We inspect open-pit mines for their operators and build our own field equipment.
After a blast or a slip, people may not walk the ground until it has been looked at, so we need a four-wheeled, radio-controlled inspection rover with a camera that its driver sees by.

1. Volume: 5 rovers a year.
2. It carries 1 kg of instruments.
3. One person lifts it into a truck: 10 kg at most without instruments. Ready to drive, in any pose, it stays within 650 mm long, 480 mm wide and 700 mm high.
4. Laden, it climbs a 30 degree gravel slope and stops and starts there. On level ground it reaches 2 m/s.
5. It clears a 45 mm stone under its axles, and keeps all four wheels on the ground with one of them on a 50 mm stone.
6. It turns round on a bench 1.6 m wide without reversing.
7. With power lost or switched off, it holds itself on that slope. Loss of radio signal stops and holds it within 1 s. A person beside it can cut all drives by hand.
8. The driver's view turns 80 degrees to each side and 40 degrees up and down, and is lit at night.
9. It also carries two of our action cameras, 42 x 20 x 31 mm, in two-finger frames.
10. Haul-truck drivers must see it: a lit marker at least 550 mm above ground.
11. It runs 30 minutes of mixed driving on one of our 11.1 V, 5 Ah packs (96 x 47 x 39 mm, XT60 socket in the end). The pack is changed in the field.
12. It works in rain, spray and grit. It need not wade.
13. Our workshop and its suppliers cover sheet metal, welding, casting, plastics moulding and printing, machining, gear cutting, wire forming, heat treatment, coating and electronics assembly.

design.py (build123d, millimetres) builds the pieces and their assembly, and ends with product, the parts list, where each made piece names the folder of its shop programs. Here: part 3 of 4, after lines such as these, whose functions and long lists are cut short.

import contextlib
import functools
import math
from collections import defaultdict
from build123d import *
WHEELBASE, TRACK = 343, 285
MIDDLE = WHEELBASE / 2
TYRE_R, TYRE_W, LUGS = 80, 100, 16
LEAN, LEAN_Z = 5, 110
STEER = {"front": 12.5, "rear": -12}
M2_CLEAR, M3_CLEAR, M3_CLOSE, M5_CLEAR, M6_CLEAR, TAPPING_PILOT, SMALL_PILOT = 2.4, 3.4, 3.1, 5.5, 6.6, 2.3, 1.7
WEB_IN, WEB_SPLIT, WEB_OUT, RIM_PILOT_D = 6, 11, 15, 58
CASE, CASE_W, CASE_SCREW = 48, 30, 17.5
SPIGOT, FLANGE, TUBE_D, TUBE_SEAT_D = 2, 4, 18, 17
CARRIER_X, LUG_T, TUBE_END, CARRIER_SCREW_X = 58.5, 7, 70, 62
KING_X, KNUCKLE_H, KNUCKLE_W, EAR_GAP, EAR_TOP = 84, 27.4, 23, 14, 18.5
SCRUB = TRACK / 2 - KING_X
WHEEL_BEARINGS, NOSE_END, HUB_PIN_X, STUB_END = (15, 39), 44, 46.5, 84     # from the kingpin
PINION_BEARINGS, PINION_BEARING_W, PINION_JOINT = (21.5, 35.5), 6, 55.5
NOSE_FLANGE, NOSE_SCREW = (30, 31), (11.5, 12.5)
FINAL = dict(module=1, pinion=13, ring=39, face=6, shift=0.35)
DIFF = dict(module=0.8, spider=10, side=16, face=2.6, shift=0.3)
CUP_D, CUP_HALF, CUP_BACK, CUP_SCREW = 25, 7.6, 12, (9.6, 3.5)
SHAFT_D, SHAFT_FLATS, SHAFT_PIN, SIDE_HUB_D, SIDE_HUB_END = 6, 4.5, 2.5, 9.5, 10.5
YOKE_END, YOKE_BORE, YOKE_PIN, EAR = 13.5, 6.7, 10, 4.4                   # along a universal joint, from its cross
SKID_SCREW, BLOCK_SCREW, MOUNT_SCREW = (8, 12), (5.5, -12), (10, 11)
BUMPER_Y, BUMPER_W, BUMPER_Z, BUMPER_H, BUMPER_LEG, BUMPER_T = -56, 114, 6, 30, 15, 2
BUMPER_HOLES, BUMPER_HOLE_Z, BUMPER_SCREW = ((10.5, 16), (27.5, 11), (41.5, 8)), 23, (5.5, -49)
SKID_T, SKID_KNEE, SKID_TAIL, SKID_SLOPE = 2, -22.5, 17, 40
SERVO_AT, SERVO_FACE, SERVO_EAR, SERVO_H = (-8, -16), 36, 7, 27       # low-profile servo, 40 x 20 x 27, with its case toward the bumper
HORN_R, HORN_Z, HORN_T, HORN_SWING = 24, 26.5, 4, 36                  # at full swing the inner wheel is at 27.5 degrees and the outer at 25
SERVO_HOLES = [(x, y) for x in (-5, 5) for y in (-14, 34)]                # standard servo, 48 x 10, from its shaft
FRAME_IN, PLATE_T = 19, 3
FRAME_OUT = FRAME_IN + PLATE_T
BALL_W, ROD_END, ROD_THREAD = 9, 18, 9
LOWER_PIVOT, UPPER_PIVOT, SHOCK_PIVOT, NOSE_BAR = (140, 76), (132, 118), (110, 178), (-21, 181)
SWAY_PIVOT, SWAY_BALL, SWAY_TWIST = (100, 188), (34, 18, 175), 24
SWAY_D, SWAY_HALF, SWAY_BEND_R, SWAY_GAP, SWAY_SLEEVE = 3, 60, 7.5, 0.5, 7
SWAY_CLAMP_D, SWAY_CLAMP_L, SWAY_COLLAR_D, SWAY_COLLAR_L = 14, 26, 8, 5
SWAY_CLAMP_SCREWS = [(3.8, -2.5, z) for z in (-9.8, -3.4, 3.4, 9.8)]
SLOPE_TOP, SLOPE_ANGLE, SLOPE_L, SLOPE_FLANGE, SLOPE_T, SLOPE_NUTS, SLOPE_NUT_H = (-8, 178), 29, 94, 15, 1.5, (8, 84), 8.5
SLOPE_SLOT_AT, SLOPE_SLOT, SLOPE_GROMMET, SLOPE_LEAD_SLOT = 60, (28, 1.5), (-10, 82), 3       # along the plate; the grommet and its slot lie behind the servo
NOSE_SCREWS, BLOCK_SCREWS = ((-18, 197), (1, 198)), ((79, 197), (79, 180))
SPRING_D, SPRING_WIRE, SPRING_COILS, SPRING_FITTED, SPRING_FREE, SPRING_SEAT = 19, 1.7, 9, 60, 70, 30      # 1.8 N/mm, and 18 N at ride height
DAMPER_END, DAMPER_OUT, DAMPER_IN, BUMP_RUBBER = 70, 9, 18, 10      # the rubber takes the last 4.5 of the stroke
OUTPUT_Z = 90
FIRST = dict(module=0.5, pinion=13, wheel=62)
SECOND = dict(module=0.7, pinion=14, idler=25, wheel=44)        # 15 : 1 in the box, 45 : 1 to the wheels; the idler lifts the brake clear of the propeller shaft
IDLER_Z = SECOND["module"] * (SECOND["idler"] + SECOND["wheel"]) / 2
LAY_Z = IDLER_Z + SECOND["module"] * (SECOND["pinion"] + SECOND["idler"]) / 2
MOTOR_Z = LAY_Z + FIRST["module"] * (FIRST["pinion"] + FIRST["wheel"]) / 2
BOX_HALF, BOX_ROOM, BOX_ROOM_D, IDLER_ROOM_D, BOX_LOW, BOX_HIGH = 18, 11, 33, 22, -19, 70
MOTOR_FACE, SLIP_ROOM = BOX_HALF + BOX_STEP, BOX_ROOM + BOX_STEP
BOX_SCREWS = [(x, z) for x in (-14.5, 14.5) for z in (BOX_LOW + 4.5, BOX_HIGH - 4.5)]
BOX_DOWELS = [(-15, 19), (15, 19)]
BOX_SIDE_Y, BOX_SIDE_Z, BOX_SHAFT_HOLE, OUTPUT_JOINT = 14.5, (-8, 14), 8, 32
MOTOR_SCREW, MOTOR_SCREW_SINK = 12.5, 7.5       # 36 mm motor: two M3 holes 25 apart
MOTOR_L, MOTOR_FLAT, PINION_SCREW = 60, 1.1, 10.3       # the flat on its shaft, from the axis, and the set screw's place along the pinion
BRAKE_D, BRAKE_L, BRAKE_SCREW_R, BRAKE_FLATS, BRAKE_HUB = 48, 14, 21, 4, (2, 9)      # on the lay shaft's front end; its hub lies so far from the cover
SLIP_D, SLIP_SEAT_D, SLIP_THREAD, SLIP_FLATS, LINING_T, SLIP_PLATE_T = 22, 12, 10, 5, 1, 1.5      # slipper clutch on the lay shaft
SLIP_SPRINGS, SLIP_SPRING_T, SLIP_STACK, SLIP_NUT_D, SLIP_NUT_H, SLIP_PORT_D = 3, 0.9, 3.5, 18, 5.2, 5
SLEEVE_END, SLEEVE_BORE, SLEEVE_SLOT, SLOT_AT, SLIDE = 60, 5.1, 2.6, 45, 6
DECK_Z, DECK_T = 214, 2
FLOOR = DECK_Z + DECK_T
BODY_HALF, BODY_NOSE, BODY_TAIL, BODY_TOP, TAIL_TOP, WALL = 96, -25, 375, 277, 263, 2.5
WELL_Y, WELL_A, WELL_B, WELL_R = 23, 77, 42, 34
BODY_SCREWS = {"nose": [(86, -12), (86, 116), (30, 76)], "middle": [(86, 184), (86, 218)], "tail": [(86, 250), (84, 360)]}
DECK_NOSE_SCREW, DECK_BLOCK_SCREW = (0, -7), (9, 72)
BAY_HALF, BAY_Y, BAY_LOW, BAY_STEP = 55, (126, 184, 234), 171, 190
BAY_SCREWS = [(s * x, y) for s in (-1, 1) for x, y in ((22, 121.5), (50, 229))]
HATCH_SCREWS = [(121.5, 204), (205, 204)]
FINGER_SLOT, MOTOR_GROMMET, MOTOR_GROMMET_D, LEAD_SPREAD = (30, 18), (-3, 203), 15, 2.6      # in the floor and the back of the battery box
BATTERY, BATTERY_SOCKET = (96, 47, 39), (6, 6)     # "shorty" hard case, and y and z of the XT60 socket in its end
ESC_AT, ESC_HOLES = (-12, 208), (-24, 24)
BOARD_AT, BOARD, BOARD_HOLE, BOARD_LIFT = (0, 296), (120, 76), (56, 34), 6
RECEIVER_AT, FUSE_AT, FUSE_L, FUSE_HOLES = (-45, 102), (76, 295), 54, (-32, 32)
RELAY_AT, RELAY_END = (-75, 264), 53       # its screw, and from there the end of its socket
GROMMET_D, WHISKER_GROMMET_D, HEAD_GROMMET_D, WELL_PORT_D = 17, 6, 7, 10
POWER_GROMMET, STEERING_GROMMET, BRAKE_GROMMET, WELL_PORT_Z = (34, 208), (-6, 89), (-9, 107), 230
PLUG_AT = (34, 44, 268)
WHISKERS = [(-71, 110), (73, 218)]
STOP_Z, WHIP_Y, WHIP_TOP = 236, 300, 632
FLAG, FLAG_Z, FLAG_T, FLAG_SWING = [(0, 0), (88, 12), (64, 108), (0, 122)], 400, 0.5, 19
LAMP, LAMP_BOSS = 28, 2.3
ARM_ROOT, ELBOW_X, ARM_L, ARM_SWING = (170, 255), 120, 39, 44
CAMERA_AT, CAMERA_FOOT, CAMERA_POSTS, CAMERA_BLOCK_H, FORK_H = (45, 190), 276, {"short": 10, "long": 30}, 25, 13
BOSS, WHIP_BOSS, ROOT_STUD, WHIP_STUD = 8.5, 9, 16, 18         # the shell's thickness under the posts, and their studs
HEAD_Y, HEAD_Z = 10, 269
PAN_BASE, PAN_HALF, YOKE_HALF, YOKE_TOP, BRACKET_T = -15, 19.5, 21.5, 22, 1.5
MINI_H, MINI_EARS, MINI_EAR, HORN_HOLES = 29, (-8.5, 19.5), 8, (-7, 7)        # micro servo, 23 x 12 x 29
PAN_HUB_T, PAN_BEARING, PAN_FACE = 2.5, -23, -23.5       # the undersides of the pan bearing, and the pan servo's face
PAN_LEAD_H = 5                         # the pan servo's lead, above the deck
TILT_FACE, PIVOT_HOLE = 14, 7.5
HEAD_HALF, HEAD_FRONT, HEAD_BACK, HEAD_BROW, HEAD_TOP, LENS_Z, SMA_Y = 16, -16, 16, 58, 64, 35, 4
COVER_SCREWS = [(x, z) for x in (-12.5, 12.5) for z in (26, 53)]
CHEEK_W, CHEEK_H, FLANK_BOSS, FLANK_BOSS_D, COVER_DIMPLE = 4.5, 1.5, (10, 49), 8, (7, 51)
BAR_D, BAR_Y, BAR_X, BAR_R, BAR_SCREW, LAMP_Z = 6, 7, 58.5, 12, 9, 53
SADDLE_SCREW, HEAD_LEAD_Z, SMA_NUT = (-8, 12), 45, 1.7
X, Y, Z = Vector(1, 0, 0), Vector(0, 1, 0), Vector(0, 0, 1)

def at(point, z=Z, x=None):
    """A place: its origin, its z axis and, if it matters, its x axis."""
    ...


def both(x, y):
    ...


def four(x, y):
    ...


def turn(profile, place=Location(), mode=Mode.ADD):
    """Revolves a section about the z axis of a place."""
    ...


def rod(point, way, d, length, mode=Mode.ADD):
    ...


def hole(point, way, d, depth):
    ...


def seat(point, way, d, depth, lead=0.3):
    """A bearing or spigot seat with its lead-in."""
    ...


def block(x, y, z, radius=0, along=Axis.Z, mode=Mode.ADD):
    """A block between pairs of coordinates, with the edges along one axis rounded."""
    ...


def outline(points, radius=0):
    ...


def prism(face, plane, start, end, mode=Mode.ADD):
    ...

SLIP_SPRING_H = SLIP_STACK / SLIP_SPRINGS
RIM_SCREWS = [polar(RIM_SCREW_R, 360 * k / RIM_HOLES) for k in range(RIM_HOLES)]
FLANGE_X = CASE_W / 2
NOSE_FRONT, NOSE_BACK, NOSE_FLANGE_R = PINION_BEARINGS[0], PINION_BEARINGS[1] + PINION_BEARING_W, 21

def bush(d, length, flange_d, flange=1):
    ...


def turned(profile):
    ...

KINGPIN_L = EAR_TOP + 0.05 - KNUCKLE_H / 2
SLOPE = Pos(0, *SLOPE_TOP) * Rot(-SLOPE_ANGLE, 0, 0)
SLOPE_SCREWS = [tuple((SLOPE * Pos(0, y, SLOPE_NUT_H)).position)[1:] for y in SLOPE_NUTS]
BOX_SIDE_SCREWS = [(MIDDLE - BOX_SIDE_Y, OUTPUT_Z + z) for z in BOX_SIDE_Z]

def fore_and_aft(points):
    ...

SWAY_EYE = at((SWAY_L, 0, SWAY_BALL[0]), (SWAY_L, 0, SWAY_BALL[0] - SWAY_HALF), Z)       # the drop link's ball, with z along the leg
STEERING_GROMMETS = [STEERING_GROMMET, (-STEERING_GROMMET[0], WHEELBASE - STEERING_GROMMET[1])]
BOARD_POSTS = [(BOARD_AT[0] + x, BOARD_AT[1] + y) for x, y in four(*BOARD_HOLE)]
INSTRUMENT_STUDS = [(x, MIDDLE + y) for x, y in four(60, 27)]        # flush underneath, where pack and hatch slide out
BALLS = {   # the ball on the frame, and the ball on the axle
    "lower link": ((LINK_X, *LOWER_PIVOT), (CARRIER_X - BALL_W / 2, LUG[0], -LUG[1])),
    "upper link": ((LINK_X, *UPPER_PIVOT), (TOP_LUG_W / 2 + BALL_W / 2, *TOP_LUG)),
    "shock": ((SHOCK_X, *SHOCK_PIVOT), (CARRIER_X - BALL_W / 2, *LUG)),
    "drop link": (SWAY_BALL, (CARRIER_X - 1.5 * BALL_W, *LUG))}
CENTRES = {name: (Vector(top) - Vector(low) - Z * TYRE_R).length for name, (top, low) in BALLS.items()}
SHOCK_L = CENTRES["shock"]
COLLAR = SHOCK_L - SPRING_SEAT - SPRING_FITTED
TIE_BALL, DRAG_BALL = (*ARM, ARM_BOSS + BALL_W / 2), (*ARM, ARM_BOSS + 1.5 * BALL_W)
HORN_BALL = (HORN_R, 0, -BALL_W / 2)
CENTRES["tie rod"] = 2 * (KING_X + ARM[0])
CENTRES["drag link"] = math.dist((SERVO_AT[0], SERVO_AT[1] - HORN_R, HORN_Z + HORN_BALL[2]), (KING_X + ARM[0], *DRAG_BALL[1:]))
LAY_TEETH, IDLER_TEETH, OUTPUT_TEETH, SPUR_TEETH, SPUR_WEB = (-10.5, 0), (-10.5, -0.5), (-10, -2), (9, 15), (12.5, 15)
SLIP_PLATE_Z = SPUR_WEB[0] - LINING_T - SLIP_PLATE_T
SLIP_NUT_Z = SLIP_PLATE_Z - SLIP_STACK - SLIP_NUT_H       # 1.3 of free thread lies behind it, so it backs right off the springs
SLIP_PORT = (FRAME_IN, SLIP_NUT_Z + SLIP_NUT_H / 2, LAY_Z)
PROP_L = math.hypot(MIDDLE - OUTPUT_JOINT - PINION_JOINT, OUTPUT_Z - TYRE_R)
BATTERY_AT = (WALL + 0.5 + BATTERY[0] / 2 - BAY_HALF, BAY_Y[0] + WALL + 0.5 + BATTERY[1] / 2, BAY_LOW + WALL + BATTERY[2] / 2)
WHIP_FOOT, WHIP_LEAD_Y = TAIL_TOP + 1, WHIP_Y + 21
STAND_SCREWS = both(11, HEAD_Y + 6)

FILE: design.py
def make_pan_stand():
    """The servo goes in from below; a ball bearing over it takes the head's weight and lean off the spline."""
    low, ears, top = FLOOR - HEAD_Z, PAN_FACE - MINI_EAR, PAN_BEARING + 5
    with BuildPart() as stand:
        block((-9, 9), (-13.5, 24.5), (low, PAN_BEARING), 3)
        block((-15, 15), (1, 11), (low, low + 11), 3)
        turn([(0, ears), (8.5, ears), (10.5, ears + 4), (10.5, top, 0.5), (0, top)])
        block((-6.3, 6.3), (-11.2, 22.2), (low, ears), 1, mode=Mode.SUBTRACT)
        block((-6.3, 6.3), (-6.3, 17.3), (ears, PAN_FACE - 1.7), 1, mode=Mode.SUBTRACT)
        block((-2.5, 2.5), (22, 25), (low, low + PAN_LEAD_H + 2.5), mode=Mode.SUBTRACT)        # the servo's lead leaves its end face, and comes in with it from below
        hole((0, 0, top), -Z, 13, top - ears)
        seat((0, 0, top), -Z, 16.2, 5)        # the bearing is bedded in epoxy, which sets with the hub on the spline
        for y in MINI_EARS:
            hole((0, y, ears), Z, SMALL_PILOT, 6)
        for x, y in STAND_SCREWS:
            hole((x, y - HEAD_Y, low), Z, TAPPING_PILOT, 9)
    return stand.part


def make_tilt_saddle():
    low, ear = PAN_BASE + BRACKET_T, TILT_FACE - MINI_EAR - 2
    with BuildPart() as saddle:
        block((-12, -3), (-11.5, 22.5), (low, -6.2))
        for ends in ((-11.5, -6.2), (17.2, 22.5)):
            block((-12, ear), ends, (low + 4, 5), 1.2, Axis.X)
        block((-12, -7), (17, 23), (-2, 2), mode=Mode.SUBTRACT)        # servo lead
        for y in MINI_EARS:
            hole((ear, y, 0), -X, SMALL_PILOT, 6)
        for y in (-7, SADDLE_SCREW[1]):
            hole((SADDLE_SCREW[0], y, low), Z, SMALL_PILOT, 6)
    return saddle.part


PIVOT_L, PIVOT_FLANGE = YOKE_HALF - PAN_HALF + 0.8, 2
TILT_PIVOT = bush(PIVOT_HOLE - 0.1, PIVOT_L, 10, PIVOT_FLANGE)


def make_tilt_pivot():
    return turned(TILT_PIVOT)


def make_head_case():
    low, half = YOKE_TOP, HEAD_HALF
    with BuildPart() as case:
        prism(outline([(HEAD_FRONT, low), (HEAD_BACK, low), (HEAD_BACK, HEAD_TOP), (-5, HEAD_TOP), (HEAD_FRONT, HEAD_BROW + 1)]), Plane.YZ, -half, half)
        fillet(case.edges().filter_by(lambda e: e.center().Y > HEAD_FRONT + 1 and e.center().Z > low + 1), 1.5)
        for s in (-1, 1):          # a raised cheek along each side of the top, and a boss on each flank
            prism(outline([(HEAD_FRONT, HEAD_BROW), (HEAD_BACK - 2, HEAD_BROW), (HEAD_BACK - 2, HEAD_TOP + CHEEK_H), (-5, HEAD_TOP + CHEEK_H), (HEAD_FRONT, HEAD_BROW + 1 + CHEEK_H)]), Plane.YZ, (half - CHEEK_W) * s, half * s)
            turn([(0, -1), (FLANK_BOSS_D / 2, -1), (FLANK_BOSS_D / 2, 1.5, 0.5), (0, 1.5)], at((half * s, *FLANK_BOSS), X * s))
        block((-9.8, 9.8), (HEAD_FRONT, 2), (low + 2, HEAD_BROW - 1.5), mode=Mode.SUBTRACT)
        prism(outline([(HEAD_FRONT, low + 17), (HEAD_BACK - 2, low + 17), (HEAD_BACK - 2, HEAD_TOP - 2), (-4.5, HEAD_TOP - 2), (HEAD_FRONT, HEAD_BROW - 1.5)]), Plane.YZ, -9.8, 9.8, Mode.SUBTRACT)
        block((-half, half), (BAR_Y - 3.15, BAR_Y + 3.15), (low - 4, low + BAR_D), 3, Axis.X, Mode.SUBTRACT)
        hole((0, SMA_Y, HEAD_TOP), -Z, 6.6, 3)
        hole((0, HEAD_BACK, HEAD_LEAD_Z), -Y, HEAD_GROMMET_D, 3)
        # A hood under the front air slot, open to the rear and the sides, and one over the rear slots, open below.
        prism(outline([(HEAD_FRONT, low + 1), (HEAD_FRONT, low - 4.5), (HEAD_FRONT + 4.5, low - 4.5), (HEAD_FRONT + 4.5, low - 3), (HEAD_FRONT + 1.5, low - 3), (HEAD_FRONT + 1.5, low + 1)]), Plane.YZ, -9, 9)
        prism(outline([(HEAD_BACK - 1, HEAD_TOP - 2), (HEAD_BACK, HEAD_TOP - 2), (HEAD_BACK + 4.5, HEAD_TOP - 6.5), (HEAD_BACK + 4.5, HEAD_TOP - 13), (HEAD_BACK - 1, HEAD_TOP - 13)]), Plane.YZ, -10.5, 10.5)
        prism(outline([(HEAD_BACK, HEAD_TOP - 4), (HEAD_BACK + 3, HEAD_TOP - 7), (HEAD_BACK + 3, HEAD_TOP - 14), (HEAD_BACK, HEAD_TOP - 14)]), Plane.YZ, -9, 9, Mode.SUBTRACT)
        block((-6, 6), (HEAD_FRONT + 1.5, HEAD_FRONT + 4.5), (low, low + 2), mode=Mode.SUBTRACT)        # air goes in underneath and out behind the transmitter
        for z in range(HEAD_TOP - 12, HEAD_TOP - 4, 3):
            block((-8, 8), (HEAD_BACK - 2, HEAD_BACK), (z, z + 1.5), mode=Mode.SUBTRACT)
        for x, y in both(BAR_SCREW, BAR_Y):
            hole((x, y, low), Z, TAPPING_PILOT, 15.5)
        for x, z in COVER_SCREWS:
            hole((x, HEAD_FRONT, z), Y, SMALL_PILOT, 6)
        for s in (-1, 1):
            rod((9.8 * s, HEAD_FRONT + 6, LENS_Z), X * -s, 7, 0.3)
            hole((half * s, HEAD_FRONT + 6, LENS_Z), X * -s, M2_CLEAR, 7)
            hole((half * s, HEAD_FRONT + 6, LENS_Z), X * -s, 4.4, 2)
    return case.part


def make_head_cover():
    with BuildPart() as cover:
        block((-HEAD_HALF, HEAD_HALF), (HEAD_FRONT - 2, HEAD_FRONT), (YOKE_TOP, HEAD_BROW), 1.5, Axis.Y)
        rod((0, HEAD_FRONT - 2, LENS_Z), -Y, 16, 1.2)
        hole((0, HEAD_FRONT, LENS_Z), -Y, 11.6, 4)
        for x, z in COVER_SCREWS:
            hole((x, HEAD_FRONT, z), -Y, M2_CLEAR, 2)
        for x, z in both(*COVER_DIMPLE):
            hole((x, HEAD_FRONT - 2, z), Y, 3, 0.8)
    return cover.part


BAR_Z, BAR_FLAT, BAR_TOP = YOKE_TOP + BAR_D / 2, 14, LAMP_Z + 7
FLAT_T, FLAT_W = 0.4 * BAR_D, 1.96 * BAR_D


def make_lamp_bar():
    """Round rod, hammered flat at both ends."""
    flat = BAR_TOP - BAR_FLAT
    neck = flat - 1.2 * BAR_D
    with BuildPart() as bar:
        with BuildLine(Plane.XZ) as path:
            FilletPolyline((-BAR_X, neck), (-BAR_X, BAR_Z), (BAR_X, BAR_Z), (BAR_X, neck), radius=BAR_R)
        with BuildSketch(Plane.XY.offset(neck)):
            with Locations((-BAR_X, 0)):
                Circle(BAR_D / 2)
        sweep(path=path.line)
        for s in (-1, 1):
            with BuildSketch(Plane((BAR_X * s, 0, neck))):
                Circle(BAR_D / 2)
            with BuildSketch(Plane((BAR_X * s, 0, flat))):
                Rectangle(FLAT_T, FLAT_W)
            loft()
            block((BAR_X * s - FLAT_T / 2, BAR_X * s + FLAT_T / 2), (-FLAT_W / 2, FLAT_W / 2), (flat, BAR_TOP))
            hole((BAR_X * s - 2, 0, LAMP_Z), X, 6.5, 4)
            hole((BAR_SCREW * s, 0, YOKE_TOP), Z, 3, BAR_D)
    return bar.part


def make_power_board():
    with BuildPart() as board:
        with BuildSketch():
            RectangleRounded(*BOARD, 3)
            with Locations(*four(*BOARD_HOLE)):
                Circle(1.6, mode=Mode.SUBTRACT)
        extrude(amount=1.6)
    return board.part


def solve(misfit, count):
    """Newton's method, for the few angles and shifts that close a linkage."""
    values = [0.0] * count
    for _ in range(8):
        now = misfit(*values)
        slopes = [misfit(*[v + 1e-4 * (i == k) for i, v in enumerate(values)]) for k in range(count)]
        rows = [[(slope[i] - now[i]) / 1e-4 for slope in slopes] + [now[i]] for i in range(count)]
        for k in range(count):
            rows[k:] = sorted(rows[k:], key=lambda row: -abs(row[k]))
            rows = [[a / rows[k][k] for a in row] if i == k else [a - b * row[k] / rows[k][k] for a, b in zip(row, rows[k])] for i, row in enumerate(rows)]
        values = [v - row[-1] for v, row in zip(values, rows)]
    return values


def spot(place, point=(0, 0, 0), side=1):
    x, y, z = point
    return (place * Pos(x * side, y, z)).position


def toward(place, way):
    return spot(place, way) - place.position


SPRUNG = Pos(0, 0, LEAN_Z) * Rot(0, LEAN, 0) * Pos(0, 0, -LEAN_Z)
ENDS = {"front": Location(), "rear": Pos(0, WHEELBASE, 0) * Rot(0, 0, 180)}
SIDES = (1, -1)
GEARBOX, HEAD = SPRUNG * Pos(0, MIDDLE, OUTPUT_Z), SPRUNG * Pos(0, HEAD_Y, HEAD_Z)


def corner(end, s):
    return f"{end} {'left' if (s > 0) == (end == 'front') else 'right'}"


@functools.cache
def axle_place(end):
    place = lambda x, y, pitch, yaw: ENDS[end] * Pos(x, y, TYRE_R) * Rot(pitch, 0, yaw)
    misfit = lambda *v: [(spot(SPRUNG * ENDS[end], BALLS[name][0], s) - spot(place(*v), BALLS[name][1], s)).length - CENTRES[name] for name in ("lower link", "upper link") for s in SIDES]
    return place(*solve(misfit, 4))


@functools.cache
def kingpin_place(end, s):
    place = lambda angle: axle_place(end) * Pos(KING_X * s, 0, 0) * Rot(0, 0, angle)
    if s > 0:
        return place(STEER[end])
    return place(*solve(lambda a: [(spot(place(a), TIE_BALL, s) - spot(kingpin_place(end, 1), TIE_BALL)).length - CENTRES["tie rod"]], 1))


def horn_place(end, angle):
    return axle_place(end) * Pos(*SERVO_AT, HORN_Z) * Rot(0, 0, angle - 90)


def horn_angle(end):
    return solve(lambda a: [(spot(horn_place(end, a), HORN_BALL) - spot(kingpin_place(end, 1), DRAG_BALL)).length - CENTRES["drag link"]], 1)[0]

def sway_place(end, s):
    rest = Vector(0, *SWAY_BALL[1:]) - Vector(0, *SWAY_PIVOT)
    place = lambda angle: SPRUNG * ENDS[end] * Pos(0, *SWAY_PIVOT) * Rot(angle, 0, 0) * at((0, 0, 0), X * s, rest)
    return place(*solve(lambda a: [(spot(place(a) * SWAY_EYE) - spot(axle_place(end), BALLS["drop link"][1], s)).length - CENTRES["drop link"]], 1))


# ================================================================ the build, step by step
# Screws and set screws that go into metal without a lock nut get medium thread locker; gearbox and axle cases are packed with grease.
places, bodies, order = defaultdict(list), {"frame": []}, [[]]
joins, joints, loops, couples, springs, drives, wheels, stops, bends = [], [], [], [], [], [], [], [], []


def plain(vector):
    return [round(v, 6) for v in vector]


def copy(piece, body, place):
    places[piece].append(place)
    name = f"{piece}-{len(places[piece])}"
    bodies.setdefault(body, []).append(name)
    return name


def step(way, *names, travel=60, **more):
    """Puts copies in from that way; a list of moves is their path out."""
    how = {} if not order[-1] else {"path": [plain(move) for move in way]} if isinstance(way, list) else {"from": plain(way.normalized()), "travel": travel}
    order[-1].append({"put": list(names), **how, **more})
    return names[0] if len(names) == 1 else names


def fit(piece, body, *where, way=Z, **more):
    """Copies of one piece, which come in along a direction of their own."""
    return step(toward(where[0], way), *[copy(piece, body, place) for place in where], **more)


@contextlib.contextmanager
def group(name, way, **more):
    order.append([])
    yield
    steps = order.pop()
    order[-1].append({"group": name, "steps": steps})
    done = len([s for s in order[-1] if "put" in s])
    step(way, "@" + name, **more)
    if not done:
        order[-1][-1] = {"put": ["@" + name]}


def join(how, *pairs):
    joins.extend([a, b, how] for a, b in pairs)


def joint(kind, on, moves, point, axis, name=None, **more):
    joints.append({"name": name or moves, "type": kind, "on": on, "moves": moves, "at": plain(point), "axis": plain(axis), **more})


def loop(first, second, point, axis, **more):
    loops.append({"between": [first, second], "at": plain(point), "axis": plain(axis), **more})


def bearing(size, housing, housing_body, shaft_body, place, way, how="press"):
    outer, inner = copy(f"Bearing {size} outer", housing_body, place), copy(f"Bearing {size} inner", shaft_body, place)
    step(toward(place, way), outer, inner)
    join(how, (outer, housing))
    return inner


def universal(name, point, first, second, kind="Joint"):
    """A universal joint; each side is (its body, the way its hub points, the axis of its ears)."""
    yokes = [at(point, hub, ears) for _, hub, ears in (first, second)]
    names = [copy(f"{kind} yoke", side[0], yoke) for side, yoke in zip((first, second), yokes)]
    return names, yokes, copy(f"{kind} cross", name, at(point, first[2].cross(second[2]), first[2]))


def cross_pin(body, shaft, yoke, place, d=2, length=10):
    pin = fit(f"Spring pin {d}x{length}", body, place * at((0, -length / 2, YOKE_PIN), Y), travel=20)
    join("press", (pin, shaft), (pin, yoke))


def rod_end(body, ball_body, point, along, bolt, end="Rod end"):
    eye = at(point, bolt - along * bolt.dot(along), along)
    step(-along, copy(end, body, eye), copy(f"{end} ball", ball_body, at(point, bolt)), travel=20)


def ball_link(piece, body, first, second, way, carries=False, end="Rod end"):
    """A rod with two ball ends; each end is (the body it is bolted to, the ball's centre, the bolt's axis)."""
    along = (second[1] - first[1]).normalized()
    with group(body, way):
        fit(piece, body, at(first[1], along))
        rod_end(body, first[0], first[1], along, first[2], end)
        rod_end(body, second[0], second[1], -along, second[2], end)
    joint("ball", first[0], body, *first[1:])
    if carries:
        joint("ball", body, second[0], *second[1:])
    else:
        loop(body, second[0], *second[1:], type="ball")


def build_differential(end):
    axle, cup = axle_place(end), f"{end} differential"
    hub, ring = axle * at((0, 0, 0), X, Y), axle * at((0, 0, 0), -X, Y)
    ways = (Z, -Z, Y, -Y)
    with group(cup, toward(axle, -X)):
        case = fit("Differential cup", cup, hub)
        left = fit("Side gear", f"{corner(end, 1)} half shaft", hub, way=-Z)
        spiders = step(toward(axle, -X), *[copy("Spider gear", f"{end} spider {k}", axle * at((0, 0, 0), way, X)) for k, way in enumerate(ways, 1)])
        pins = [fit("Dowel 2.5x24", cup, axle * Pos(0, 0, -12)), *[fit("Dowel 2.5x10", cup, axle * at(Y * 2 * s, Y * s)) for s in SIDES]]
        join("press", *[(pin, case) for pin in pins])
        right = fit("Side gear", f"{corner(end, -1)} half shaft", axle * at((0, 0, 0), -X, -Y))
        gear = fit("Ring gear", cup, ring)
        fit("Cap screw M2x8", cup, *[ring * Pos(x, y, CUP_BACK - 2.2) for x, y in four(*CUP_SCREW)])
    joint("hinge", f"{end} axle", cup, spot(axle), toward(axle, X))
    for s in SIDES:
        joint("hinge", cup, f"{corner(end, s)} half shaft", spot(axle, (14, 0, 0), s), toward(axle, X))
    for k, way in enumerate(ways, 1):
        joint("hinge", cup, f"{end} spider {k}", spot(axle, way * 6), toward(axle, way))
        couples.append({"follows": f"{end} spider {k}", "drive": f"{corner(end, 1)} half shaft", "ratio": -DIFF["side"] / DIFF["spider"], "between": [spiders[k - 1], left]})
    couples.append({"follows": f"{corner(end, -1)} half shaft", "drive": f"{end} spider 1", "ratio": DIFF["spider"] / DIFF["side"], "between": [right, spiders[0]]})
    return case, gear


def build_tube(end, s):
    body, tube = f"{end} axle", axle_place(end) * at((0, 0, 0), X * s, Y)
    with group(f"{corner(end, s)} tube", toward(tube, Z)):
        name = fit("Axle tube", body, tube)
        inner = bearing(6800, name, body, f"{end} differential", tube * Pos(0, 0, FLANGE_X - SPIGOT), -Z)
        outer = bearing(686, name, body, f"{corner(end, s)} half shaft", tube * Pos(0, 0, TUBE_END - 5), Z)
    fit("Cap screw M3x10", body, *[tube * Pos(x, y, FLANGE_X + FLANGE) for x, y in four(CASE_SCREW, CASE_SCREW)], travel=15)
    return inner, outer


def build_corner(end, s, tube_bearing):
    """Carrier, jointed shaft, knuckle and hub."""
    axle, king, name = axle_place(end), kingpin_place(end, s), corner(end, s)
    over = Rot(0, 90 - 90 * s, 0)
    body, half, knuckle, wheel, cross = f"{end} axle", f"{name} half shaft", f"{name} knuckle", f"{name} wheel", f"{name} cross"
    stub = king * over * at((0, 0, 0), X, Z)
    fit("Knuckle carrier", body, axle * over, way=X)
    for y in SIDES:
        fit("Button screw M3x8", body, axle * at((CARRIER_SCREW_X * s, KNUCKLE_W / 2 * y, 0), Y * y))
    with group(half, toward(axle, X * s), travel=100):
        yokes, eyes, spider = universal(cross, spot(king), (half, toward(axle, X * -s), toward(axle, Y)), (wheel, toward(stub, Z), toward(stub, X)), "Wheel joint")
        step(Z, *yokes, spider)
        shafts = fit("Half shaft", half, axle * at((0, 0, 0), X * s, Y * s), way=-Z), fit("Stub axle", wheel, stub)
        for piece in zip((half, wheel), shafts, yokes, eyes):
            cross_pin(*piece, SHAFT_PIN, 12)
    with group(knuckle, toward(stub, Z), travel=100):
        upright = fit("Knuckle", knuckle, king * over)
        rings = [bearing(688, upright, knuckle, wheel, stub * Pos(0, 0, WHEEL_BEARINGS[0]), -Z)]
        fit("Bearing spacer", wheel, stub * Pos(0, 0, WHEEL_BEARINGS[0] + 5))
        rings.append(bearing(688, upright, knuckle, wheel, stub * Pos(0, 0, WHEEL_BEARINGS[1]), Z))
    for z in SIDES:
        pin = king * at(Z * z * KNUCKLE_H / 2, Z * z)
        fit("Kingpin bush", knuckle, pin)
        fit("Button screw M3x10", knuckle, pin * Pos(0, 0, KINGPIN_L + 1))
    drive_pin = fit("Coiled pin 2.5x14", wheel, stub * at((0, -7, HUB_PIN_X), Y))
    fit("Wheel hub", wheel, stub)
    join("press", (drive_pin, shafts[1]), (tube_bearing, shafts[0]), *[(ring, shafts[1]) for ring in rings])
    joint("hinge", body, knuckle, spot(king), toward(king, Z))
    joint("hinge", knuckle, wheel, spot(stub, (0, 0, WHEEL_BEARINGS[0] + 2.5)), toward(king * ENDS[end], X))
    joint("hinge", half, cross, spot(king), toward(axle, Y))
    loop(cross, wheel, spot(king, Z * EAR), toward(king, Z))


def build_steering(end):
    axle, body, horn_body, angle = axle_place(end), f"{end} axle", f"{end} horn", horn_angle(end)
    servo, horn, up = axle * Pos(*SERVO_AT, SERVO_FACE) * Rot(0, 0, 180), horn_place(end, angle), toward(axle, Z)
    arm = lambda s, ball: (f"{corner(end, s)} knuckle", spot(kingpin_place(end, s), ball, s), up)
    ball_link("Tie rod", f"{end} tie rod", arm(1, TIE_BALL), arm(-1, TIE_BALL), up, end="Steering end")
    with group(f"{end} servo", up):
        fit("Servo mount", body, axle)
        unit = step(up, copy("Steering servo", body, servo), copy("Steering spline", horn_body, servo))
        fit("Button screw M3x6", body, *[servo * Pos(x, y, SERVO_EAR + 2.5) for x, y in SERVO_HOLES])
        saver = step(-up, *[copy(piece, horn_body, horn) for piece in ("Saver hub", "Saver spring", "Steering horn")])
        join("press", (saver[0], unit[1]))
        fit("Button screw M3x10", horn_body, horn * Rot(180, 0, 0))
        ball_link("Drag link", f"{end} drag link", (horn_body, spot(horn, HORN_BALL), up), arm(1, DRAG_BALL), -up, end="Steering end")
        fit("Button screw M4x12", horn_body, horn * at((HORN_R, 0, -BALL_W), -Z))
    fit("Cap screw M3x25", body, *[axle * Pos(MOUNT_SCREW[0], MOUNT_SCREW[1] * s, SERVO_FACE + SERVO_EAR) for s in SIDES])
    for s, ball, length in ((1, DRAG_BALL, 30), (-1, TIE_BALL, 20)):
        fit(f"Cap screw M4x{length}", arm(s, ball)[0], at(arm(s, ball)[1] + up * BALL_W / 2, up))
    joint("hinge", body, horn_body, spot(servo), up, f"{end} steering", range=[round(s * HORN_SWING - angle, 1) for s in (-1, 1)])
    drives.append({"joint": f"{end} steering", "by": list(unit), "rated": 1.7, "peak": 3.4, "speed": 260})


def build_axle(end):
    axle, body, pinion = axle_place(end), f"{end} axle", f"{end} pinion"
    nose = axle * at((0, 0, 0), Y, X)
    with group(body, toward(axle, -Y), travel=120):
        fit("Axle case", body, axle)
        first = build_tube(end, 1)
        cup, ring = build_differential(end)
        second = build_tube(end, -1)
        with group(pinion, toward(nose, Z)):
            # No press works through the balls: the front bearing goes on by its inner ring and into the housing by its outer,
            # and the rear one is pressed by both rings at once, until the inner meets the spacer.
            gear, housing = fit("Bevel pinion", pinion, nose), copy("Pinion housing", body, nose)
            rings = [bearing(626, housing, body, pinion, nose * Pos(0, 0, PINION_BEARINGS[0]), Z)]
            fit("Pinion spacer", pinion, nose * Pos(0, 0, PINION_BEARINGS[0] + PINION_BEARING_W))
            step(toward(nose, Z), housing)
            rings.append(bearing(626, housing, body, pinion, nose * Pos(0, 0, PINION_BEARINGS[1]), Z))
        fit("Cap screw M3x8", body, *[nose * Pos(x, y, CASE / 2 + FLANGE) for x, y in four(*NOSE_SCREW)])
        for s, tube in zip(SIDES, (first, second)):
            build_corner(end, s, tube[1])
        build_steering(end)
        with group(f"{end} bumper", toward(axle, -Y)):
            fit("Bumper block", body, axle)
            fit("Bumper", body, axle)
            fit("Button screw M3x8", body, *[axle * Pos(x, y, BUMPER_Z + BUMPER_T) for x, y in both(*BUMPER_SCREW)])
        fit("Cap screw M3x8", body, *[axle * at((BLOCK_SCREW[0] * s, -CASE / 2 - 4, BLOCK_SCREW[1]), -Y) for s in SIDES])
        fit("Axle skid", body, axle * Pos(0, 0, -CASE / 2 - SKID_T) * Rot(0, 0, -90), way=-Z)
        fit("Button screw M3x6", body, *[axle * at((x, y, -CASE / 2 - SKID_T), -Z) for x, y in four(*SKID_SCREW)])
    join("press", (first[0], cup), (second[0], ring), *[(inner, gear) for inner in rings])
    joint("hinge", body, pinion, spot(nose, (0, 0, NOSE_FRONT + 3)), toward(nose, Z))
    couples.append({"follows": f"{end} differential", "drive": pinion, "ratio": FINAL["pinion"] / FINAL["ring"], "between": [ring, gear]})
    return gear


def build_slipper(lay):
    """Two wet linings under 770 N, with a friction of 0.1, slip at 1.35 N m, which is 4 at the output: above what the tyres can pass, and under what one blocked axle bears. Listed as gripping"""
    # To set it in place, a pin through the port in the case holds the nut while the rover is pushed along with its brake freed.
    body = "lay shaft"
    with group("slipper", toward(lay, Z)):
        fit("Slipper hub", body, lay)
        fit("Slipper lining", body, lay * Pos(0, 0, SPUR_WEB[1]), way=-Z)
        spur = fit("Spur gear", body, lay, way=-Z)
        for piece, z in (("lining", SPUR_WEB[0] - LINING_T), ("plate", SLIP_PLATE_Z)):
            fit(f"Slipper {piece}", body, lay * Pos(0, 0, z), way=-Z)
        for k in range(SLIP_SPRINGS):
            step(toward(lay, -Z), copy("Slipper spring", body, lay * Pos(0, 0, SLIP_PLATE_Z - (k + 0.5) * SLIP_SPRING_H) * Rot(180 * k, 0, 0) * Pos(0, 0, -SLIP_SPRING_H / 2)))
        fit("Slipper nut", body, lay * Pos(0, 0, SLIP_NUT_Z), way=-Z)
    return spur


def build_motor(motor):
    with group("motor", Y):
        unit = step(Y, copy("Motor", "frame", GEARBOX * at((0, MOTOR_FACE, MOTOR_Z), Y, X)), copy("Motor rotor", "rotor", motor * Pos(0, 0, MOTOR_FACE)))
        pinion = fit("Motor pinion", "rotor", motor * Pos(0, 0, SPUR_TEETH[0]), way=-Z)
        fit("Set screw M3x4", "rotor", motor * at((MOTOR_FLAT + 4, 0, SPUR_TEETH[0] + PINION_SCREW), X))
    fit("Cap screw M3x40", "frame", *[GEARBOX * at((MOTOR_SCREW * s, MOTOR_SCREW_SINK - BOX_HALF, MOTOR_Z), -Y) for s in SIDES])
    return unit, pinion


def build_idler(idler, cover):
    with group("idler", Y):
        gear = fit("Idler gear", "idler", idler)
        rings = [bearing(685, gear, "idler", "frame", idler * Pos(0, 0, z), Z * -s) for z, s in zip((IDLER_TEETH[0], IDLER_TEETH[1] - 5), SIDES)]
    pin = fit("Idler pin", "frame", idler)
    join("press", (pin, cover), *[(ring, pin) for ring in rings])
    return gear


def build_brake(lay):
    """It acts behind the slipper clutch. The lay shaft turns at 3500 rpm, or 4000 on a full pack, and a stop from there, laden, gives it 65 J."""
    brake = lay * at((0, 0, -BOX_HALF), -Z)
    step(-Y, copy("Brake", "frame", brake), copy("Brake disc", "lay shaft", brake))
    fit("Cap screw M3x20", "frame", *[brake * Pos(x, y, BRAKE_L) for x, y in both(BRAKE_SCREW_R, 0)])


def build_gearbox():
    shaft = lambda z: GEARBOX * at((0, 0, z), Y, Z)
    output, idler, lay, motor = at(spot(GEARBOX), Y, X), shaft(IDLER_Z) * Rot(0, 0, 180), shaft(LAY_Z), shaft(MOTOR_Z)
    with group("gearbox", toward(SPRUNG, X)):
        case = fit("Gearbox case", "frame", GEARBOX)
        rings = [bearing(685, case, "frame", body, place * Pos(0, 0, y), -Z) for body, place, y in (("output shaft", output, BOX_ROOM), ("lay shaft", lay, SLIP_ROOM))]
        with group("lay shaft", -Y):
            lay_shaft = fit("Lay shaft", "lay shaft", lay)
            spur = build_slipper(lay)
        with group("output shaft", -Y):
            main, gear = fit("Output shaft", "output shaft", output), fit("Output gear", "output shaft", shaft(0) * Rot(0, 0, 180 / SECOND["wheel"]), way=-Z)
        dowels = fit("Dowel 2.5x10", "frame", *[GEARBOX * at((x, 5, z), -Y) for x, z in BOX_DOWELS])
        with group("gearbox cover", -Y):
            cover = fit("Gearbox cover", "frame", GEARBOX)
            rings += [bearing(685, cover, "frame", body, place * Pos(0, 0, -BOX_ROOM - 5), Z) for body, place in (("output shaft", output), ("lay shaft", lay))]
            idler_gear = build_idler(idler, cover)
        fit("Cap screw M3x25", "frame", *[GEARBOX * at((x, -BOX_HALF, z), -Y) for x, z in BOX_SCREWS])
        unit, pinion = build_motor(motor)
        build_brake(lay)
        join("press", (fit("Port plug", "frame", GEARBOX * at(SLIP_PORT, X)), case))
    join("press", (gear, main), *zip(rings, (main, lay_shaft) * 2), *[(dowel, case) for dowel in dowels])
    joint("hinge", "frame", "output shaft", spot(output), Y, "drive")      # both axles, three turns to one of the wheels
    joint("hinge", "frame", "idler", spot(idler, (0, 0, IDLER_TEETH[0] + 2.5)), Y)
    joint("hinge", "frame", "lay shaft", spot(lay), Y)
    joint("hinge", "frame", "rotor", spot(motor, (0, 0, MOTOR_FACE + 12)), Y)
    couples.append({"follows": "idler", "drive": "drive", "ratio": -SECOND["wheel"] / SECOND["idler"], "between": [idler_gear, gear]})
    couples.append({"follows": "lay shaft", "drive": "idler", "ratio": -SECOND["idler"] / SECOND["pinion"], "between": [lay_shaft, idler_gear]})
    couples.append({"follows": "rotor", "drive": "lay shaft", "ratio": -FIRST["wheel"] / FIRST["pinion"], "between": [pinion, spur]})
    # 1500 rpm/V on 11.1 V through 15 : 1, 97% a mesh, and 25 A running; the controller's 60 A would give 5.2 N m, of which the slipper passes 4, at 46 A.
    # Loaded, and speeding up a 30 degree gravel slope at 1 m/s2, the rover asks 1.8 N m here; its tyres slip at 2.5.
    # Without current the brake holds 1.95 N m here, and that slope asks 1.2. The radio's mixer halves the speed at full lock.
    drives.append({"joint": "drive", "by": list(unit), "rated": 2.15, "peak": 4, "speed": 6660, "brake": True})
    return main


def build_frame():
    outside = lambda points, s: [SPRUNG * at((FRAME_OUT * s, y, z), X * s) for y, z in fore_and_aft(points)]
    across = toward(SPRUNG, X)

    def side_plate(s):
        with group(f"side plate {2 - (s > 0)}", across):
            plate = fit("Side plate", "frame", SPRUNG * at((FRAME_IN if s > 0 else -FRAME_OUT, 0, 0), X, Y))
            join("press", *[(pin, plate) for pin in fit("Stud M3x22", "frame", *[place * Pos(0, 0, -PLATE_T) for place in outside([UPPER_PIVOT], s)], way=-Z)])

    side_plate(-1)
    main = build_gearbox()
    fit("Cross spacer", "frame", *[SPRUNG * at((0, y, z), X) for y, z in fore_and_aft([NOSE_BAR, SHOCK_PIVOT, LOWER_PIVOT])])
    for end, turn_round in ENDS.items():
        slope = SPRUNG * turn_round * SLOPE
        with group(f"{end} slope", toward(slope, -Z)):
            plate = fit("Slope plate", "frame", slope)
            fit("Slope grommet", "frame", slope * Pos(*SLOPE_GROMMET, 0))
            for s in SIDES:
                nuts = fit("Clinch nut M3", "frame", *[slope * at(((FRAME_IN - SLOPE_T) * s, y, SLOPE_NUT_H), X * -s) for y in SLOPE_NUTS], travel=10)
                join("press", *[(nut, plate) for nut in nuts])
        fit("Nose block", "frame", SPRUNG * turn_round)
        step(across, copy("Sway block", "frame", SPRUNG * turn_round))
    side_plate(1)
    for s in SIDES:
        for screw, points in (("Button screw M3x8", BOX_SIDE_SCREWS), ("Button screw M3x10", [NOSE_BAR]), ("Button screw M3x6", SLOPE_SCREWS), ("Tapping screw 2.9x9.5", NOSE_SCREWS + BLOCK_SCREWS)):
            fit(screw, "frame", *outside(points, s))
    return main


def build_propeller_shaft(end, main):
    axle, out = axle_place(end), toward(ENDS[end], -Y)
    top, low = spot(GEARBOX) + out * OUTPUT_JOINT, spot(axle, (0, PINION_JOINT, 0))
    along = (low - top).normalized()
    ears = toward(axle, X).cross(along).normalized()
    sleeve, slider, crosses = f"{end} sleeve", f"{end} slider", (f"{end} upper cross", f"{end} lower cross")
    with group(f"{end} propeller shaft", out, travel=30):
        upper = universal(crosses[0], top, ("output shaft", -out, X), (sleeve, along, ears))
        step(Z, *upper[0], upper[2])
        cross_pin(sleeve, fit("Propeller sleeve", sleeve, upper[1][1]), upper[0][1], upper[1][1])
        with group(slider, along):
            lower = universal(crosses[1], low, (f"{end} pinion", toward(axle, -Y), toward(axle, X)), (slider, -along, ears))
            step(Z, *lower[0], lower[2])
            bar = fit("Propeller slider", slider, lower[1][1])
            cross_pin(slider, bar, lower[0][1], lower[1][1])
        join("press", (fit("Coiled pin 2.5x10", slider, lower[1][1] * at((0, -5, PROP_L - SLOT_AT), Y)), bar))
    cross_pin("output shaft", main, upper[0][0], at(top, -out, X * -out.Y))
    joint("hinge", "output shaft", crosses[0], top, X)
    joint("hinge", crosses[0], sleeve, top, ears)
    joint("slide", sleeve, slider, top + along * SLOT_AT, along)
    joint("hinge", slider, crosses[1], low, ears)
    for s in SIDES:
        loop(crosses[1], f"{end} pinion", low + toward(axle, X) * EAR * s, toward(axle, X))
    return lower[0][0], lower[1][0]


def build_sway_bar(end):
    """Its two halves go in from the sides and are clamped with their legs in line; each drop link sits on its leg between two collars."""
    frame, axle = SPRUNG * ENDS[end], axle_place(end)
    halves, legs = [sway_place(end, s) for s in SIDES], [f"{corner(end, s)} sway leg" for s in SIDES]
    clamp = fit("Sway clamp", legs[0], halves[0], way=-Y)
    bars = [fit("Sway bar", leg, half) for leg, half in zip(legs, halves)]
    fit("Cap screw M3x8", legs[0], *[halves[0] * at(point, -Y) for point in SWAY_CLAMP_SCREWS])
    join("clamp", *[(clamp, bar) for bar in bars])
    for s, leg, half in zip(SIDES, legs, halves):
        eye = half * SWAY_EYE
        collars = [eye * Pos(0, 0, z) for z in (-BALL_W / 2 - SWAY_COLLAR_L, BALL_W / 2)]
        fit("Sway collar", leg, collars[0], travel=22)
        low = (f"{end} axle", spot(axle, BALLS["drop link"][1], s), toward(axle, X * s))
        ball_link("Drop link", f"{corner(end, s)} drop link", (leg, spot(eye), toward(eye, Z)), low, [toward(eye, Z * 16), toward(frame, X * 60 * s)])
        fit("Sway collar", leg, collars[1], travel=8)
        fit("Set screw M3x4", leg, *[collar * at((SWAY_D / 2 + 4, 0, SWAY_COLLAR_L / 2), X) for collar in collars])
    pivot, axis, levers = spot(halves[0]), toward(frame, X), [toward(half, X) for half in halves]
    twist = math.degrees(math.asin(levers[0].cross(levers[1]).dot(axis)))
    joint("hinge", "frame", legs[0], pivot, axis)
    joint("hinge", *legs, pivot, axis, f"{end} sway bar", flexes=bars[1], range=[round(s * SWAY_TWIST - twist, 1) for s in (-1, 1)])


def build_suspension(end):
    frame, axle, body = SPRUNG * ENDS[end], axle_place(end), f"{end} axle"
    bolt = lambda place, point, s, out: at(spot(place, point, s) + toward(place, X * s) * out, toward(place, X * s))
    top = lambda kind, s: ("frame", spot(frame, BALLS[kind][0], s), toward(frame, X * s))
    low = lambda kind, s: (body, spot(axle, BALLS[kind][1], s), toward(axle, X * s))
    spacer_place = lambda kind, s: frame * at((FRAME_OUT * s, *BALLS[kind][0][1:]), X * s, Z)
    for s in SIDES:
        fit("Link spacer", "frame", spacer_place("upper link", s))
        ball_link("Upper link", f"{corner(end, s)} upper link", top("upper link", s), low("upper link", s), toward(frame, X * s))
        fit("Lock nut M3", "frame", bolt(frame, BALLS["upper link"][0], s, BALL_W / 2))
    fit("Cap screw M3x35", body, bolt(axle, BALLS["upper link"][1], 1, BALL_W / 2))
    fit("Lock nut M3", body, bolt(axle, BALLS["upper link"][1], -1, BALL_W / 2))
    for s in SIDES:
        name = corner(end, s)
        ball_link("Lower link", f"{name} lower link", top("lower link", s), low("lower link", s), -Z, carries=s > 0)
        fit("Link spacer", "frame", spacer_place("lower link", s), way=-X)
        fit("Cap screw M3x25", "frame", bolt(frame, BALLS["lower link"][0], s, BALL_W / 2))
        fit("Cap screw M3x22", body, bolt(axle, BALLS["lower link"][1], s, BALL_W / 2 + LUG_T), travel=25)
        fit("Lock nut M3", body, bolt(axle, BALLS["lower link"][1], s, -BALL_W / 2) * Rot(180, 0, 0), travel=8)
        build_shock(name, top("shock", s), low("shock", s))
        fit("Shock spacer", "frame", spacer_place("shock", s), way=-X, travel=20)
        fit("Cap screw M3x30", "frame", bolt(frame, BALLS["shock"][0], s, BALL_W / 2))
        fit("Cap screw M3x30", body, bolt(axle, BALLS["shock"][1], s, BALL_W / 2 + LUG_T), travel=32)
        fit("Lock nut M3", body, bolt(axle, BALLS["drop link"][1], s, -BALL_W / 2) * Rot(180, 0, 0), travel=8)


def build_shock(name, top, low):
    along, length = (low[1] - top[1]).normalized(), (low[1] - top[1]).length
    body, shaft = f"{name} damper", f"{name} damper rod"
    upper, lower = at(top[1], along), at(low[1], -along)
    travel = [round(SHOCK_L + limit - length, 2) for limit in (-DAMPER_IN, DAMPER_OUT)]
    under = (along * along.Z - Z).normalized()       # it goes in from below the sway bar, and behind the knuckle's stop lug
    with group(body, [(under - low[2] * under.dot(low[2])) * 14, low[2] * 36 - along * 12, toward(SPRUNG, Z) * 150]):
        *unit, rubber = step(Z, copy("Damper body", body, upper), copy("Damper rod", shaft, lower), copy("Bump rubber", shaft, lower * Pos(0, 0, SPRING_SEAT + 2)))
        spring = fit("Loaded spring" if length < SHOCK_L else "Spring", body, upper * Pos(0, 0, COLLAR), way=-Z, travel=80)
        fit("Damper collar", body, upper * Pos(0, 0, COLLAR), way=-Z)
        rod_end(body, top[0], top[1], along, top[2])
        rod_end(shaft, low[0], low[1], -along, low[2])
    joint("ball", top[0], body, *top[1:])
    joint("slide", body, shaft, spot(upper, (0, 0, DAMPER_END)), along, f"{name} shock", range=travel)
    stops.extend({"joint": f"{name} shock", "at": limit, "between": unit} for limit in travel)
    bends.append([rubber, unit[0]])
    loop(shaft, low[0], *low[1:], type="ball")
    springs.append({"copy": spring, "from": [body, plain(spot(upper, (0, 0, COLLAR)))], "to": [shaft, plain(spot(lower, (0, 0, SPRING_SEAT)))]})


def build_wheel(end, s):
    king, body = kingpin_place(end, s), f"{corner(end, s)} wheel"
    wheel = king * Rot(0, 90 - 90 * s, 0) * at((SCRUB, 0, 0), X, Z)
    with group(body, toward(wheel, Z), travel=120):
        tyre = fit("Tyre", body, at(spot(wheel), toward(king * ENDS[end], -X), -Z))
        join("glue", (tyre, fit("Inner rim", body, wheel, way=-Z)), (tyre, fit("Outer rim", body, wheel)))
        fit("Cap screw M3x8", body, *[wheel * Pos(x, y, WEB_OUT) for x, y in RIM_SCREWS])
    fit("Washer M6", body, wheel * Pos(0, 0, WEB_OUT))
    fit("Lock nut M6", body, wheel * Pos(0, 0, WEB_OUT + 1.6))
    wheels.append([body, tyre])


def on_deck(points, origin=(0, 0), z=FLOOR):
    return [SPRUNG * Pos(origin[0] + x, origin[1] + y, z) for x, y in points]


def under_deck(points, origin=(0, 0)):
    return [place * Rot(180, 0, 0) for place in on_deck(points, origin, DECK_Z)]


MOTOR_PORT = at((MOTOR_GROMMET[0], BAY_Y[2] - WALL, MOTOR_GROMMET[1]), Y, X)


def build_deck():
    with group("deck", toward(SPRUNG, Z)):
        deck = fit("Deck", "frame", SPRUNG * Pos(0, 0, DECK_Z))
        join("press", *[(post, deck) for post in fit("Standoff M3x8", "frame", *on_deck(BOARD_POSTS, z=DECK_Z), way=-Z)])
        join("press", *[(pin, deck) for pin in fit("Stud M3x22", "frame", *on_deck(INSTRUMENT_STUDS, z=DECK_Z), way=-Z)])
        fit("Grommet", "frame", *on_deck([POWER_GROMMET], z=DECK_Z))
        fit("Lead bush", "frame", *on_deck(STEERING_GROMMETS, z=DECK_Z))
        fit("Whisker grommet", "frame", *on_deck(WHISKERS, z=DECK_Z))
        fit("Brake grommet", "frame", *on_deck([BRAKE_GROMMET], z=DECK_Z))
        fit("Motor controller", "frame", *under_deck([ESC_AT]))
        fit("Button screw M3x6", "frame", *on_deck([(x, 0) for x in ESC_HOLES], ESC_AT))
        fit("Fuse holder", "frame", *on_deck([FUSE_AT]))
        fit("Button screw M3x6", "frame", *under_deck([(0, y) for y in FUSE_HOLES], FUSE_AT))
        fit("Main relay", "frame", *on_deck([RELAY_AT]))
        fit("Button screw M3x10", "frame", *under_deck([RELAY_AT]))
        fit("Lock nut M3", "frame", *on_deck([RELAY_AT], z=FLOOR + 2))
        with group("battery box", toward(SPRUNG, -Z)):
            box = fit("Battery box", "frame", SPRUNG)
            join("press", (fit("Motor grommet", "frame", SPRUNG * MOTOR_PORT), box))
            inserts = fit("Insert M3x5", "frame", *[SPRUNG * at((BAY_HALF, y, z), X) for y, z in HATCH_SCREWS])
            join("press", *[(insert, box) for insert in inserts])      # knurled, and melted in
        fit("Tapping screw 2.9x9.5", "frame", *on_deck(BAY_SCREWS))
        with group("pan stand", toward(HEAD, Z)):
            stand = fit("Pan stand", "frame", HEAD)
            spline = mini_servo("frame", "pan bracket", HEAD * Pos(0, 0, PAN_FACE), "pan", [-90, 90], -1)
        fit("Tapping screw 2.9x9.5", "frame", *under_deck(STAND_SCREWS))
        join("glue", (fit("Receiver", "frame", *on_deck([RECEIVER_AT])), deck))      # on foam tape
    fit("Tapping screw 2.9x9.5", "frame", *on_deck([(x, v) for x, y in (DECK_NOSE_SCREW, *both(*DECK_BLOCK_SCREW)) for v in (y, WHEELBASE - y)]))
    fit("Power board", "frame", *on_deck([BOARD_AT], z=FLOOR + BOARD_LIFT))
    fit("Button screw M3x6", "frame", *on_deck(BOARD_POSTS, z=FLOOR + BOARD_LIFT + 1.6))
    return spline, stand


def build_battery():
    """It goes in last, the way it is changed."""
    pack = fit("Battery", "frame", SPRUNG * Pos(*BATTERY_AT), way=X, travel=120)
    plug = fit("Battery plug", "frame", SPRUNG * Pos(*BATTERY_AT) * Pos(BATTERY[0] / 2, *BATTERY_SOCKET), way=X)
    join("press", (plug, pack))        # its contacts grip, a hand pulls it, and the hatch keeps it in
    step([toward(SPRUNG, move) for move in (X * 16, -Z * 6, X * 60)], copy("Battery hatch", "frame", SPRUNG))
    fit("Button screw M3x6", "frame", *[SPRUNG * at((BAY_HALF + WALL, y, z), X) for y, z in HATCH_SCREWS])


def lamp(body, place, way):
    step(toward(place, way), copy("Lamp", body, place), copy("Lamp lens", body, place * at((0, 4 - LAMP / 2, 0), -Y)))


def build_lamp_arm(s):
    side = "left" if s > 0 else "right"
    body, elbow = f"{side} lamp arm", SPRUNG * Pos(ELBOW_X * s, *ARM_ROOT) * Rot(0, 0, 90 - 90 * s)
    arm = elbow * Rot(0, 0, -ARM_SWING * s)
    root = fit("Arm root", "frame", elbow, way=X)
    inside = elbow * at((BODY_HALF - ELBOW_X - BOSS, 0, 0), -X)
    fit("Washer M5", "frame", inside, travel=12)
    fit("Lock nut M5", "frame", inside * Pos(0, 0, 1), travel=12)
    link = copy("Arm link", body, arm)
    step(toward(arm, Z), link, copy("Arm socket", body, arm * Pos(ARM_L, 0, 20)), copy("Arm stud", body, arm * Pos(ARM_L, 0, 20)))
    fit("Arm knob", body, elbow * at((0, 0, -6), -Z))
    lamp(body, at(spot(arm, (ARM_L, 0, 38 + LAMP_BOSS + LAMP / 2)), toward(SPRUNG, Z)), Z)
    joint("hinge", "frame", body, spot(elbow), toward(elbow, Z), holds_by=[root, link], **({"range": [-136, 185]} if s > 0 else {}))


def build_camera(s, post):
    foot = SPRUNG * Pos(CAMERA_AT[0] * s, CAMERA_AT[1], CAMERA_FOOT) * Rot(0, 0, 90 - 90 * s)
    pivot = foot * Pos(0, 0, CAMERA_POSTS[post] + CAMERA_BLOCK_H + FORK_H)
    fit(f"{post.title()} camera post", "frame", foot)
    fit("Camera block", "frame", foot * Pos(0, 0, CAMERA_POSTS[post]))
    fit("Camera fork", "frame", pivot)
    fit("Washer M5", "frame", foot * at((0, 0, -BOSS), -Z), travel=12)
    fit(f"Cap screw M5x{CAMERA_POSTS[post] + 40}", "frame", foot * at((0, 0, -BOSS - 1), -Z), travel=80)
    fit("Action camera", "frame", pivot)
    fit("Thumb screw", "frame", pivot * at((7.5, 0, 0), X), travel=20)


def build_body():
    up, whip = toward(SPRUNG, Z), SPRUNG * Pos(0, WHIP_Y, WHIP_FOOT)
    with group("middle cover", up):
        fit("Middle cover", "frame", SPRUNG)
        for s, post in zip(SIDES, CAMERA_POSTS):
            build_lamp_arm(s)
            build_camera(s, post)
    aside = lambda s: [toward(SPRUNG, X * 11 * s), up * 3, toward(SPRUNG, X * 110 * s)]      # the nose halves slide on and off past the head
    step(aside(-1), copy("Right nose", "frame", SPRUNG))
    fit("Well bush", "frame", SPRUNG * at((0, WELL_Y + WELL_B, WELL_PORT_Z), Y, X), way=X, travel=20)
    step(aside(1), copy("Left nose", "frame", SPRUNG))
    with group("tail cover", up):
        fit("Tail cover", "frame", SPRUNG)
        fit("Stop switch", "frame", SPRUNG * at((0, BODY_TAIL, STOP_Z), Y))
        fit("Stop switch nut", "frame", SPRUNG * at((0, BODY_TAIL - WALL, STOP_Z), -Y))
        fit("Whip grommet", "frame", SPRUNG * Pos(0, WHIP_LEAD_Y, WHIP_FOOT - DECK_T))
        pole = fit("Whip", "frame", whip)
        fit("Washer M6", "frame", whip * at((0, 0, -WHIP_BOSS), -Z))
        fit("Lock nut M6", "frame", whip * at((0, 0, -WHIP_BOSS - 1.6), -Z))
        join("glue", (fit("Flag", "frame", SPRUNG * Pos(0, WHIP_Y, FLAG_Z) * Rot(0, 0, 90 - FLAG_SWING), travel=240), pole))
        join("press", (fit("Whip cap", "frame", whip * Pos(0, 0, WHIP_TOP - TAIL_TOP - 2)), pole))      # soft, and stretched on
    fit("Tapping screw 2.9x9.5", "frame", *under_deck([p for points in BODY_SCREWS.values() for x, y in points for p in both(x, y)]), travel=12)

def mini_servo(fixed, moving, place, name, limits, side=1):
    """It comes in, and is screwed, from the spline's side (+1) or from behind (-1)."""
    unit = step(toward(place, Z * side), copy("Mini servo", fixed, place), copy("Mini spline", moving, place))
    fit("Tapping screw 2.2x6.5", fixed, *[place * at((0, y, side - 1 - MINI_EAR), Z * side) for y in MINI_EARS])
    joint("hinge", fixed, moving, spot(place), toward(place, Z), name, range=limits)
    drives.append({"joint": name, "by": list(unit), "rated": 0.2, "peak": 0.4, "speed": 300})
    return unit[1]


def horn_screws(body, horn):
    fit("Cap screw M2x4", body, *[horn * Pos(0, y, BRACKET_T) for y in HORN_HOLES])


def build_head(pan_spline, stand):
    up, front, horn = toward(HEAD, Z), HEAD * at((0, HEAD_FRONT, LENS_Z), -Y), HEAD * Pos(0, 0, PAN_BASE)
    with group("pan bracket", up):
        bracket = fit("Pan bracket", "pan bracket", horn)
        nut, hub = fit("Clinch nut M3", "pan bracket", HEAD * at((BRACKET_T - PAN_HALF, 0, 0), X)), fit("Pan hub", "pan bracket", horn, way=-Z)
        join("press", (nut, bracket), (hub, pan_spline))      # nut clinched, hub splined and screwed
        horn_screws("pan bracket", horn)
        fit("Tilt saddle", "pan bracket", HEAD)
        fit("Tapping screw 2.2x6.5", "pan bracket", *[horn * at((SADDLE_SCREW[0], y, 0), -Z) for y in (-7, SADDLE_SCREW[1])])
        # The bearing goes onto the hub on the bench, by its inner ring, so that no force passes through the balls or the servo.
        join("press", (bearing(688, stand, "frame", "pan bracket", HEAD * Pos(0, 0, PAN_BEARING), -Z, "glue"), hub))
    fit("Cap screw M2x10", "pan bracket", horn)
    servo = HEAD * at((TILT_FACE, 0, 0), X, -Z)
    horn, spline = servo * Pos(0, 0, 6), mini_servo("pan bracket", "head", servo, "tilt", [-45, 45])
    join("press", (fit("Mini horn", "head", horn), spline))      # splined, and held by its screw
    with group("head", up):
        fit("Head case", "head", HEAD)
        step([-up * 15.5, -Y * 12, -up * 3, -Y * 35], copy("Video transmitter", "head", HEAD * Pos(0, SMA_Y, HEAD_TOP - 2)))
        socket_nut = HEAD * Pos(0, SMA_Y, HEAD_TOP)
        fit("Socket nut", "head", socket_nut)
        step(up, copy("Antenna plug", "head", socket_nut * Pos(0, 0, SMA_NUT)), copy("Antenna", "head", socket_nut * Pos(0, 0, SMA_NUT + 22)))
        fit("Head grommet", "head", HEAD * at((0, HEAD_BACK - 2, HEAD_LEAD_Z), Y))
        fit("Board camera", "head", front)
        for s in SIDES:
            fit("Cap screw M2x8", "head", HEAD * at(((HEAD_HALF - 2) * s, HEAD_FRONT + 6, LENS_Z), X * s))
        fit("Head cover", "head", HEAD, way=-Y)
        fit("Tapping screw 2.2x6.5", "head", *[HEAD * at((x, HEAD_FRONT - 2, z), -Y) for x, z in COVER_SCREWS])
        with group("lamp bar", -up):
            fit("Lamp bar", "head", HEAD * Pos(0, BAR_Y, 0))
            for s in SIDES:
                lamp("head", HEAD * at(((BAR_X - FLAT_T / 2 - LAMP_BOSS - LAMP / 2) * s, BAR_Y, LAMP_Z), X * -s, Z * s), Y)
                fit("Lamp knob", "head", HEAD * at(((BAR_X + FLAT_T / 2) * s, BAR_Y, LAMP_Z), X * s))
        fit("Tilt yoke", "head", HEAD * Pos(0, 0, YOKE_TOP) * Rot(0, 180, 0))
        fit("Tapping screw 2.9x16", "head", *[HEAD * at((x, y, YOKE_TOP - BRACKET_T), -Z) for x, y in both(BAR_SCREW, BAR_Y)])
    horn_screws("head", horn)
    fit("Cap screw M2x6", "head", horn)
    pivot = HEAD * at((-PAN_HALF, 0, 0), -X)
    fit("Tilt pivot", "pan bracket", pivot)
    fit("Button screw M3x8", "pan bracket", pivot * Pos(0, 0, PIVOT_L + PIVOT_FLANGE))
    fit("Inline plug", "frame", SPRUNG * Pos(*PLUG_AT))


def build():
    main = build_frame()
    for end in ENDS:
        build_sway_bar(end)
        yoke, eye = build_propeller_shaft(end, main)
        cross_pin(f"{end} pinion", build_axle(end), yoke, eye)
        build_suspension(end)
    build_head(*build_deck())
    build_body()
    for end in ENDS:
        for s in SIDES:
            build_wheel(end, s)
    build_battery()


def lead(d, colour, *points):
    """Straight runs between corners, each rounded as widely as its legs allow. A corner is (x, y, z) on the sprung frame, or (body, place, point)."""
    on, corners = zip(*[(p[0], spot(p[1], p[2])) if isinstance(p[0], str) else ("frame", spot(SPRUNG, p)) for p in points])
    legs = [b - a for a, b in zip(corners, corners[1:])]
    tangents = [0, *[math.tan(math.radians(a.get_angle(b)) / 2) for a, b in zip(legs, legs[1:])], 0]
    widest = [leg.length / max(a + b, 0.01) for leg, a, b in zip(legs, tangents, tangents[1:])]
    reach = [t * min(a, b, 12 * d) for t, a, b in zip(tangents, [0, *widest], [*widest, 0])]
    ends = [(on[k + j], corners[k + j] + leg.normalized() * reach[k + j] * (1 - 2 * j), leg.normalized()) for k, leg in enumerate(legs) for j in (0, 1)]
    stations = [end for end, after in zip(ends, ends[1:]) if (after[1] - end[1]).length > 0.5] + ends[-1:]
    return {"d": d, "finish": f"{colour} rubber", "through": [[body, plain(point), plain(way)] for body, point, way in stations]}


def steering_lead(end, *first):
    """Down through its bush and the slope plate's grommet, and in a slack bow to the servo."""
    frame = SPRUNG * ENDS[end]
    hanging = [("frame", frame, (*STEERING_GROMMET, z)) for z in (FLOOR + 2, 210, 175)] + [("frame", frame * SLOPE, (*SLOPE_GROMMET, z)) for z in (22, 4, -3, -14)]
    return lead(2.5, "black", *first, *hanging, *[(f"{end} axle", axle_place(end), (SERVO_AT[0], *p)) for p in ((40, 37), (18, 48), (4, 56), (SERVO_AT[1] + 10, 56))])
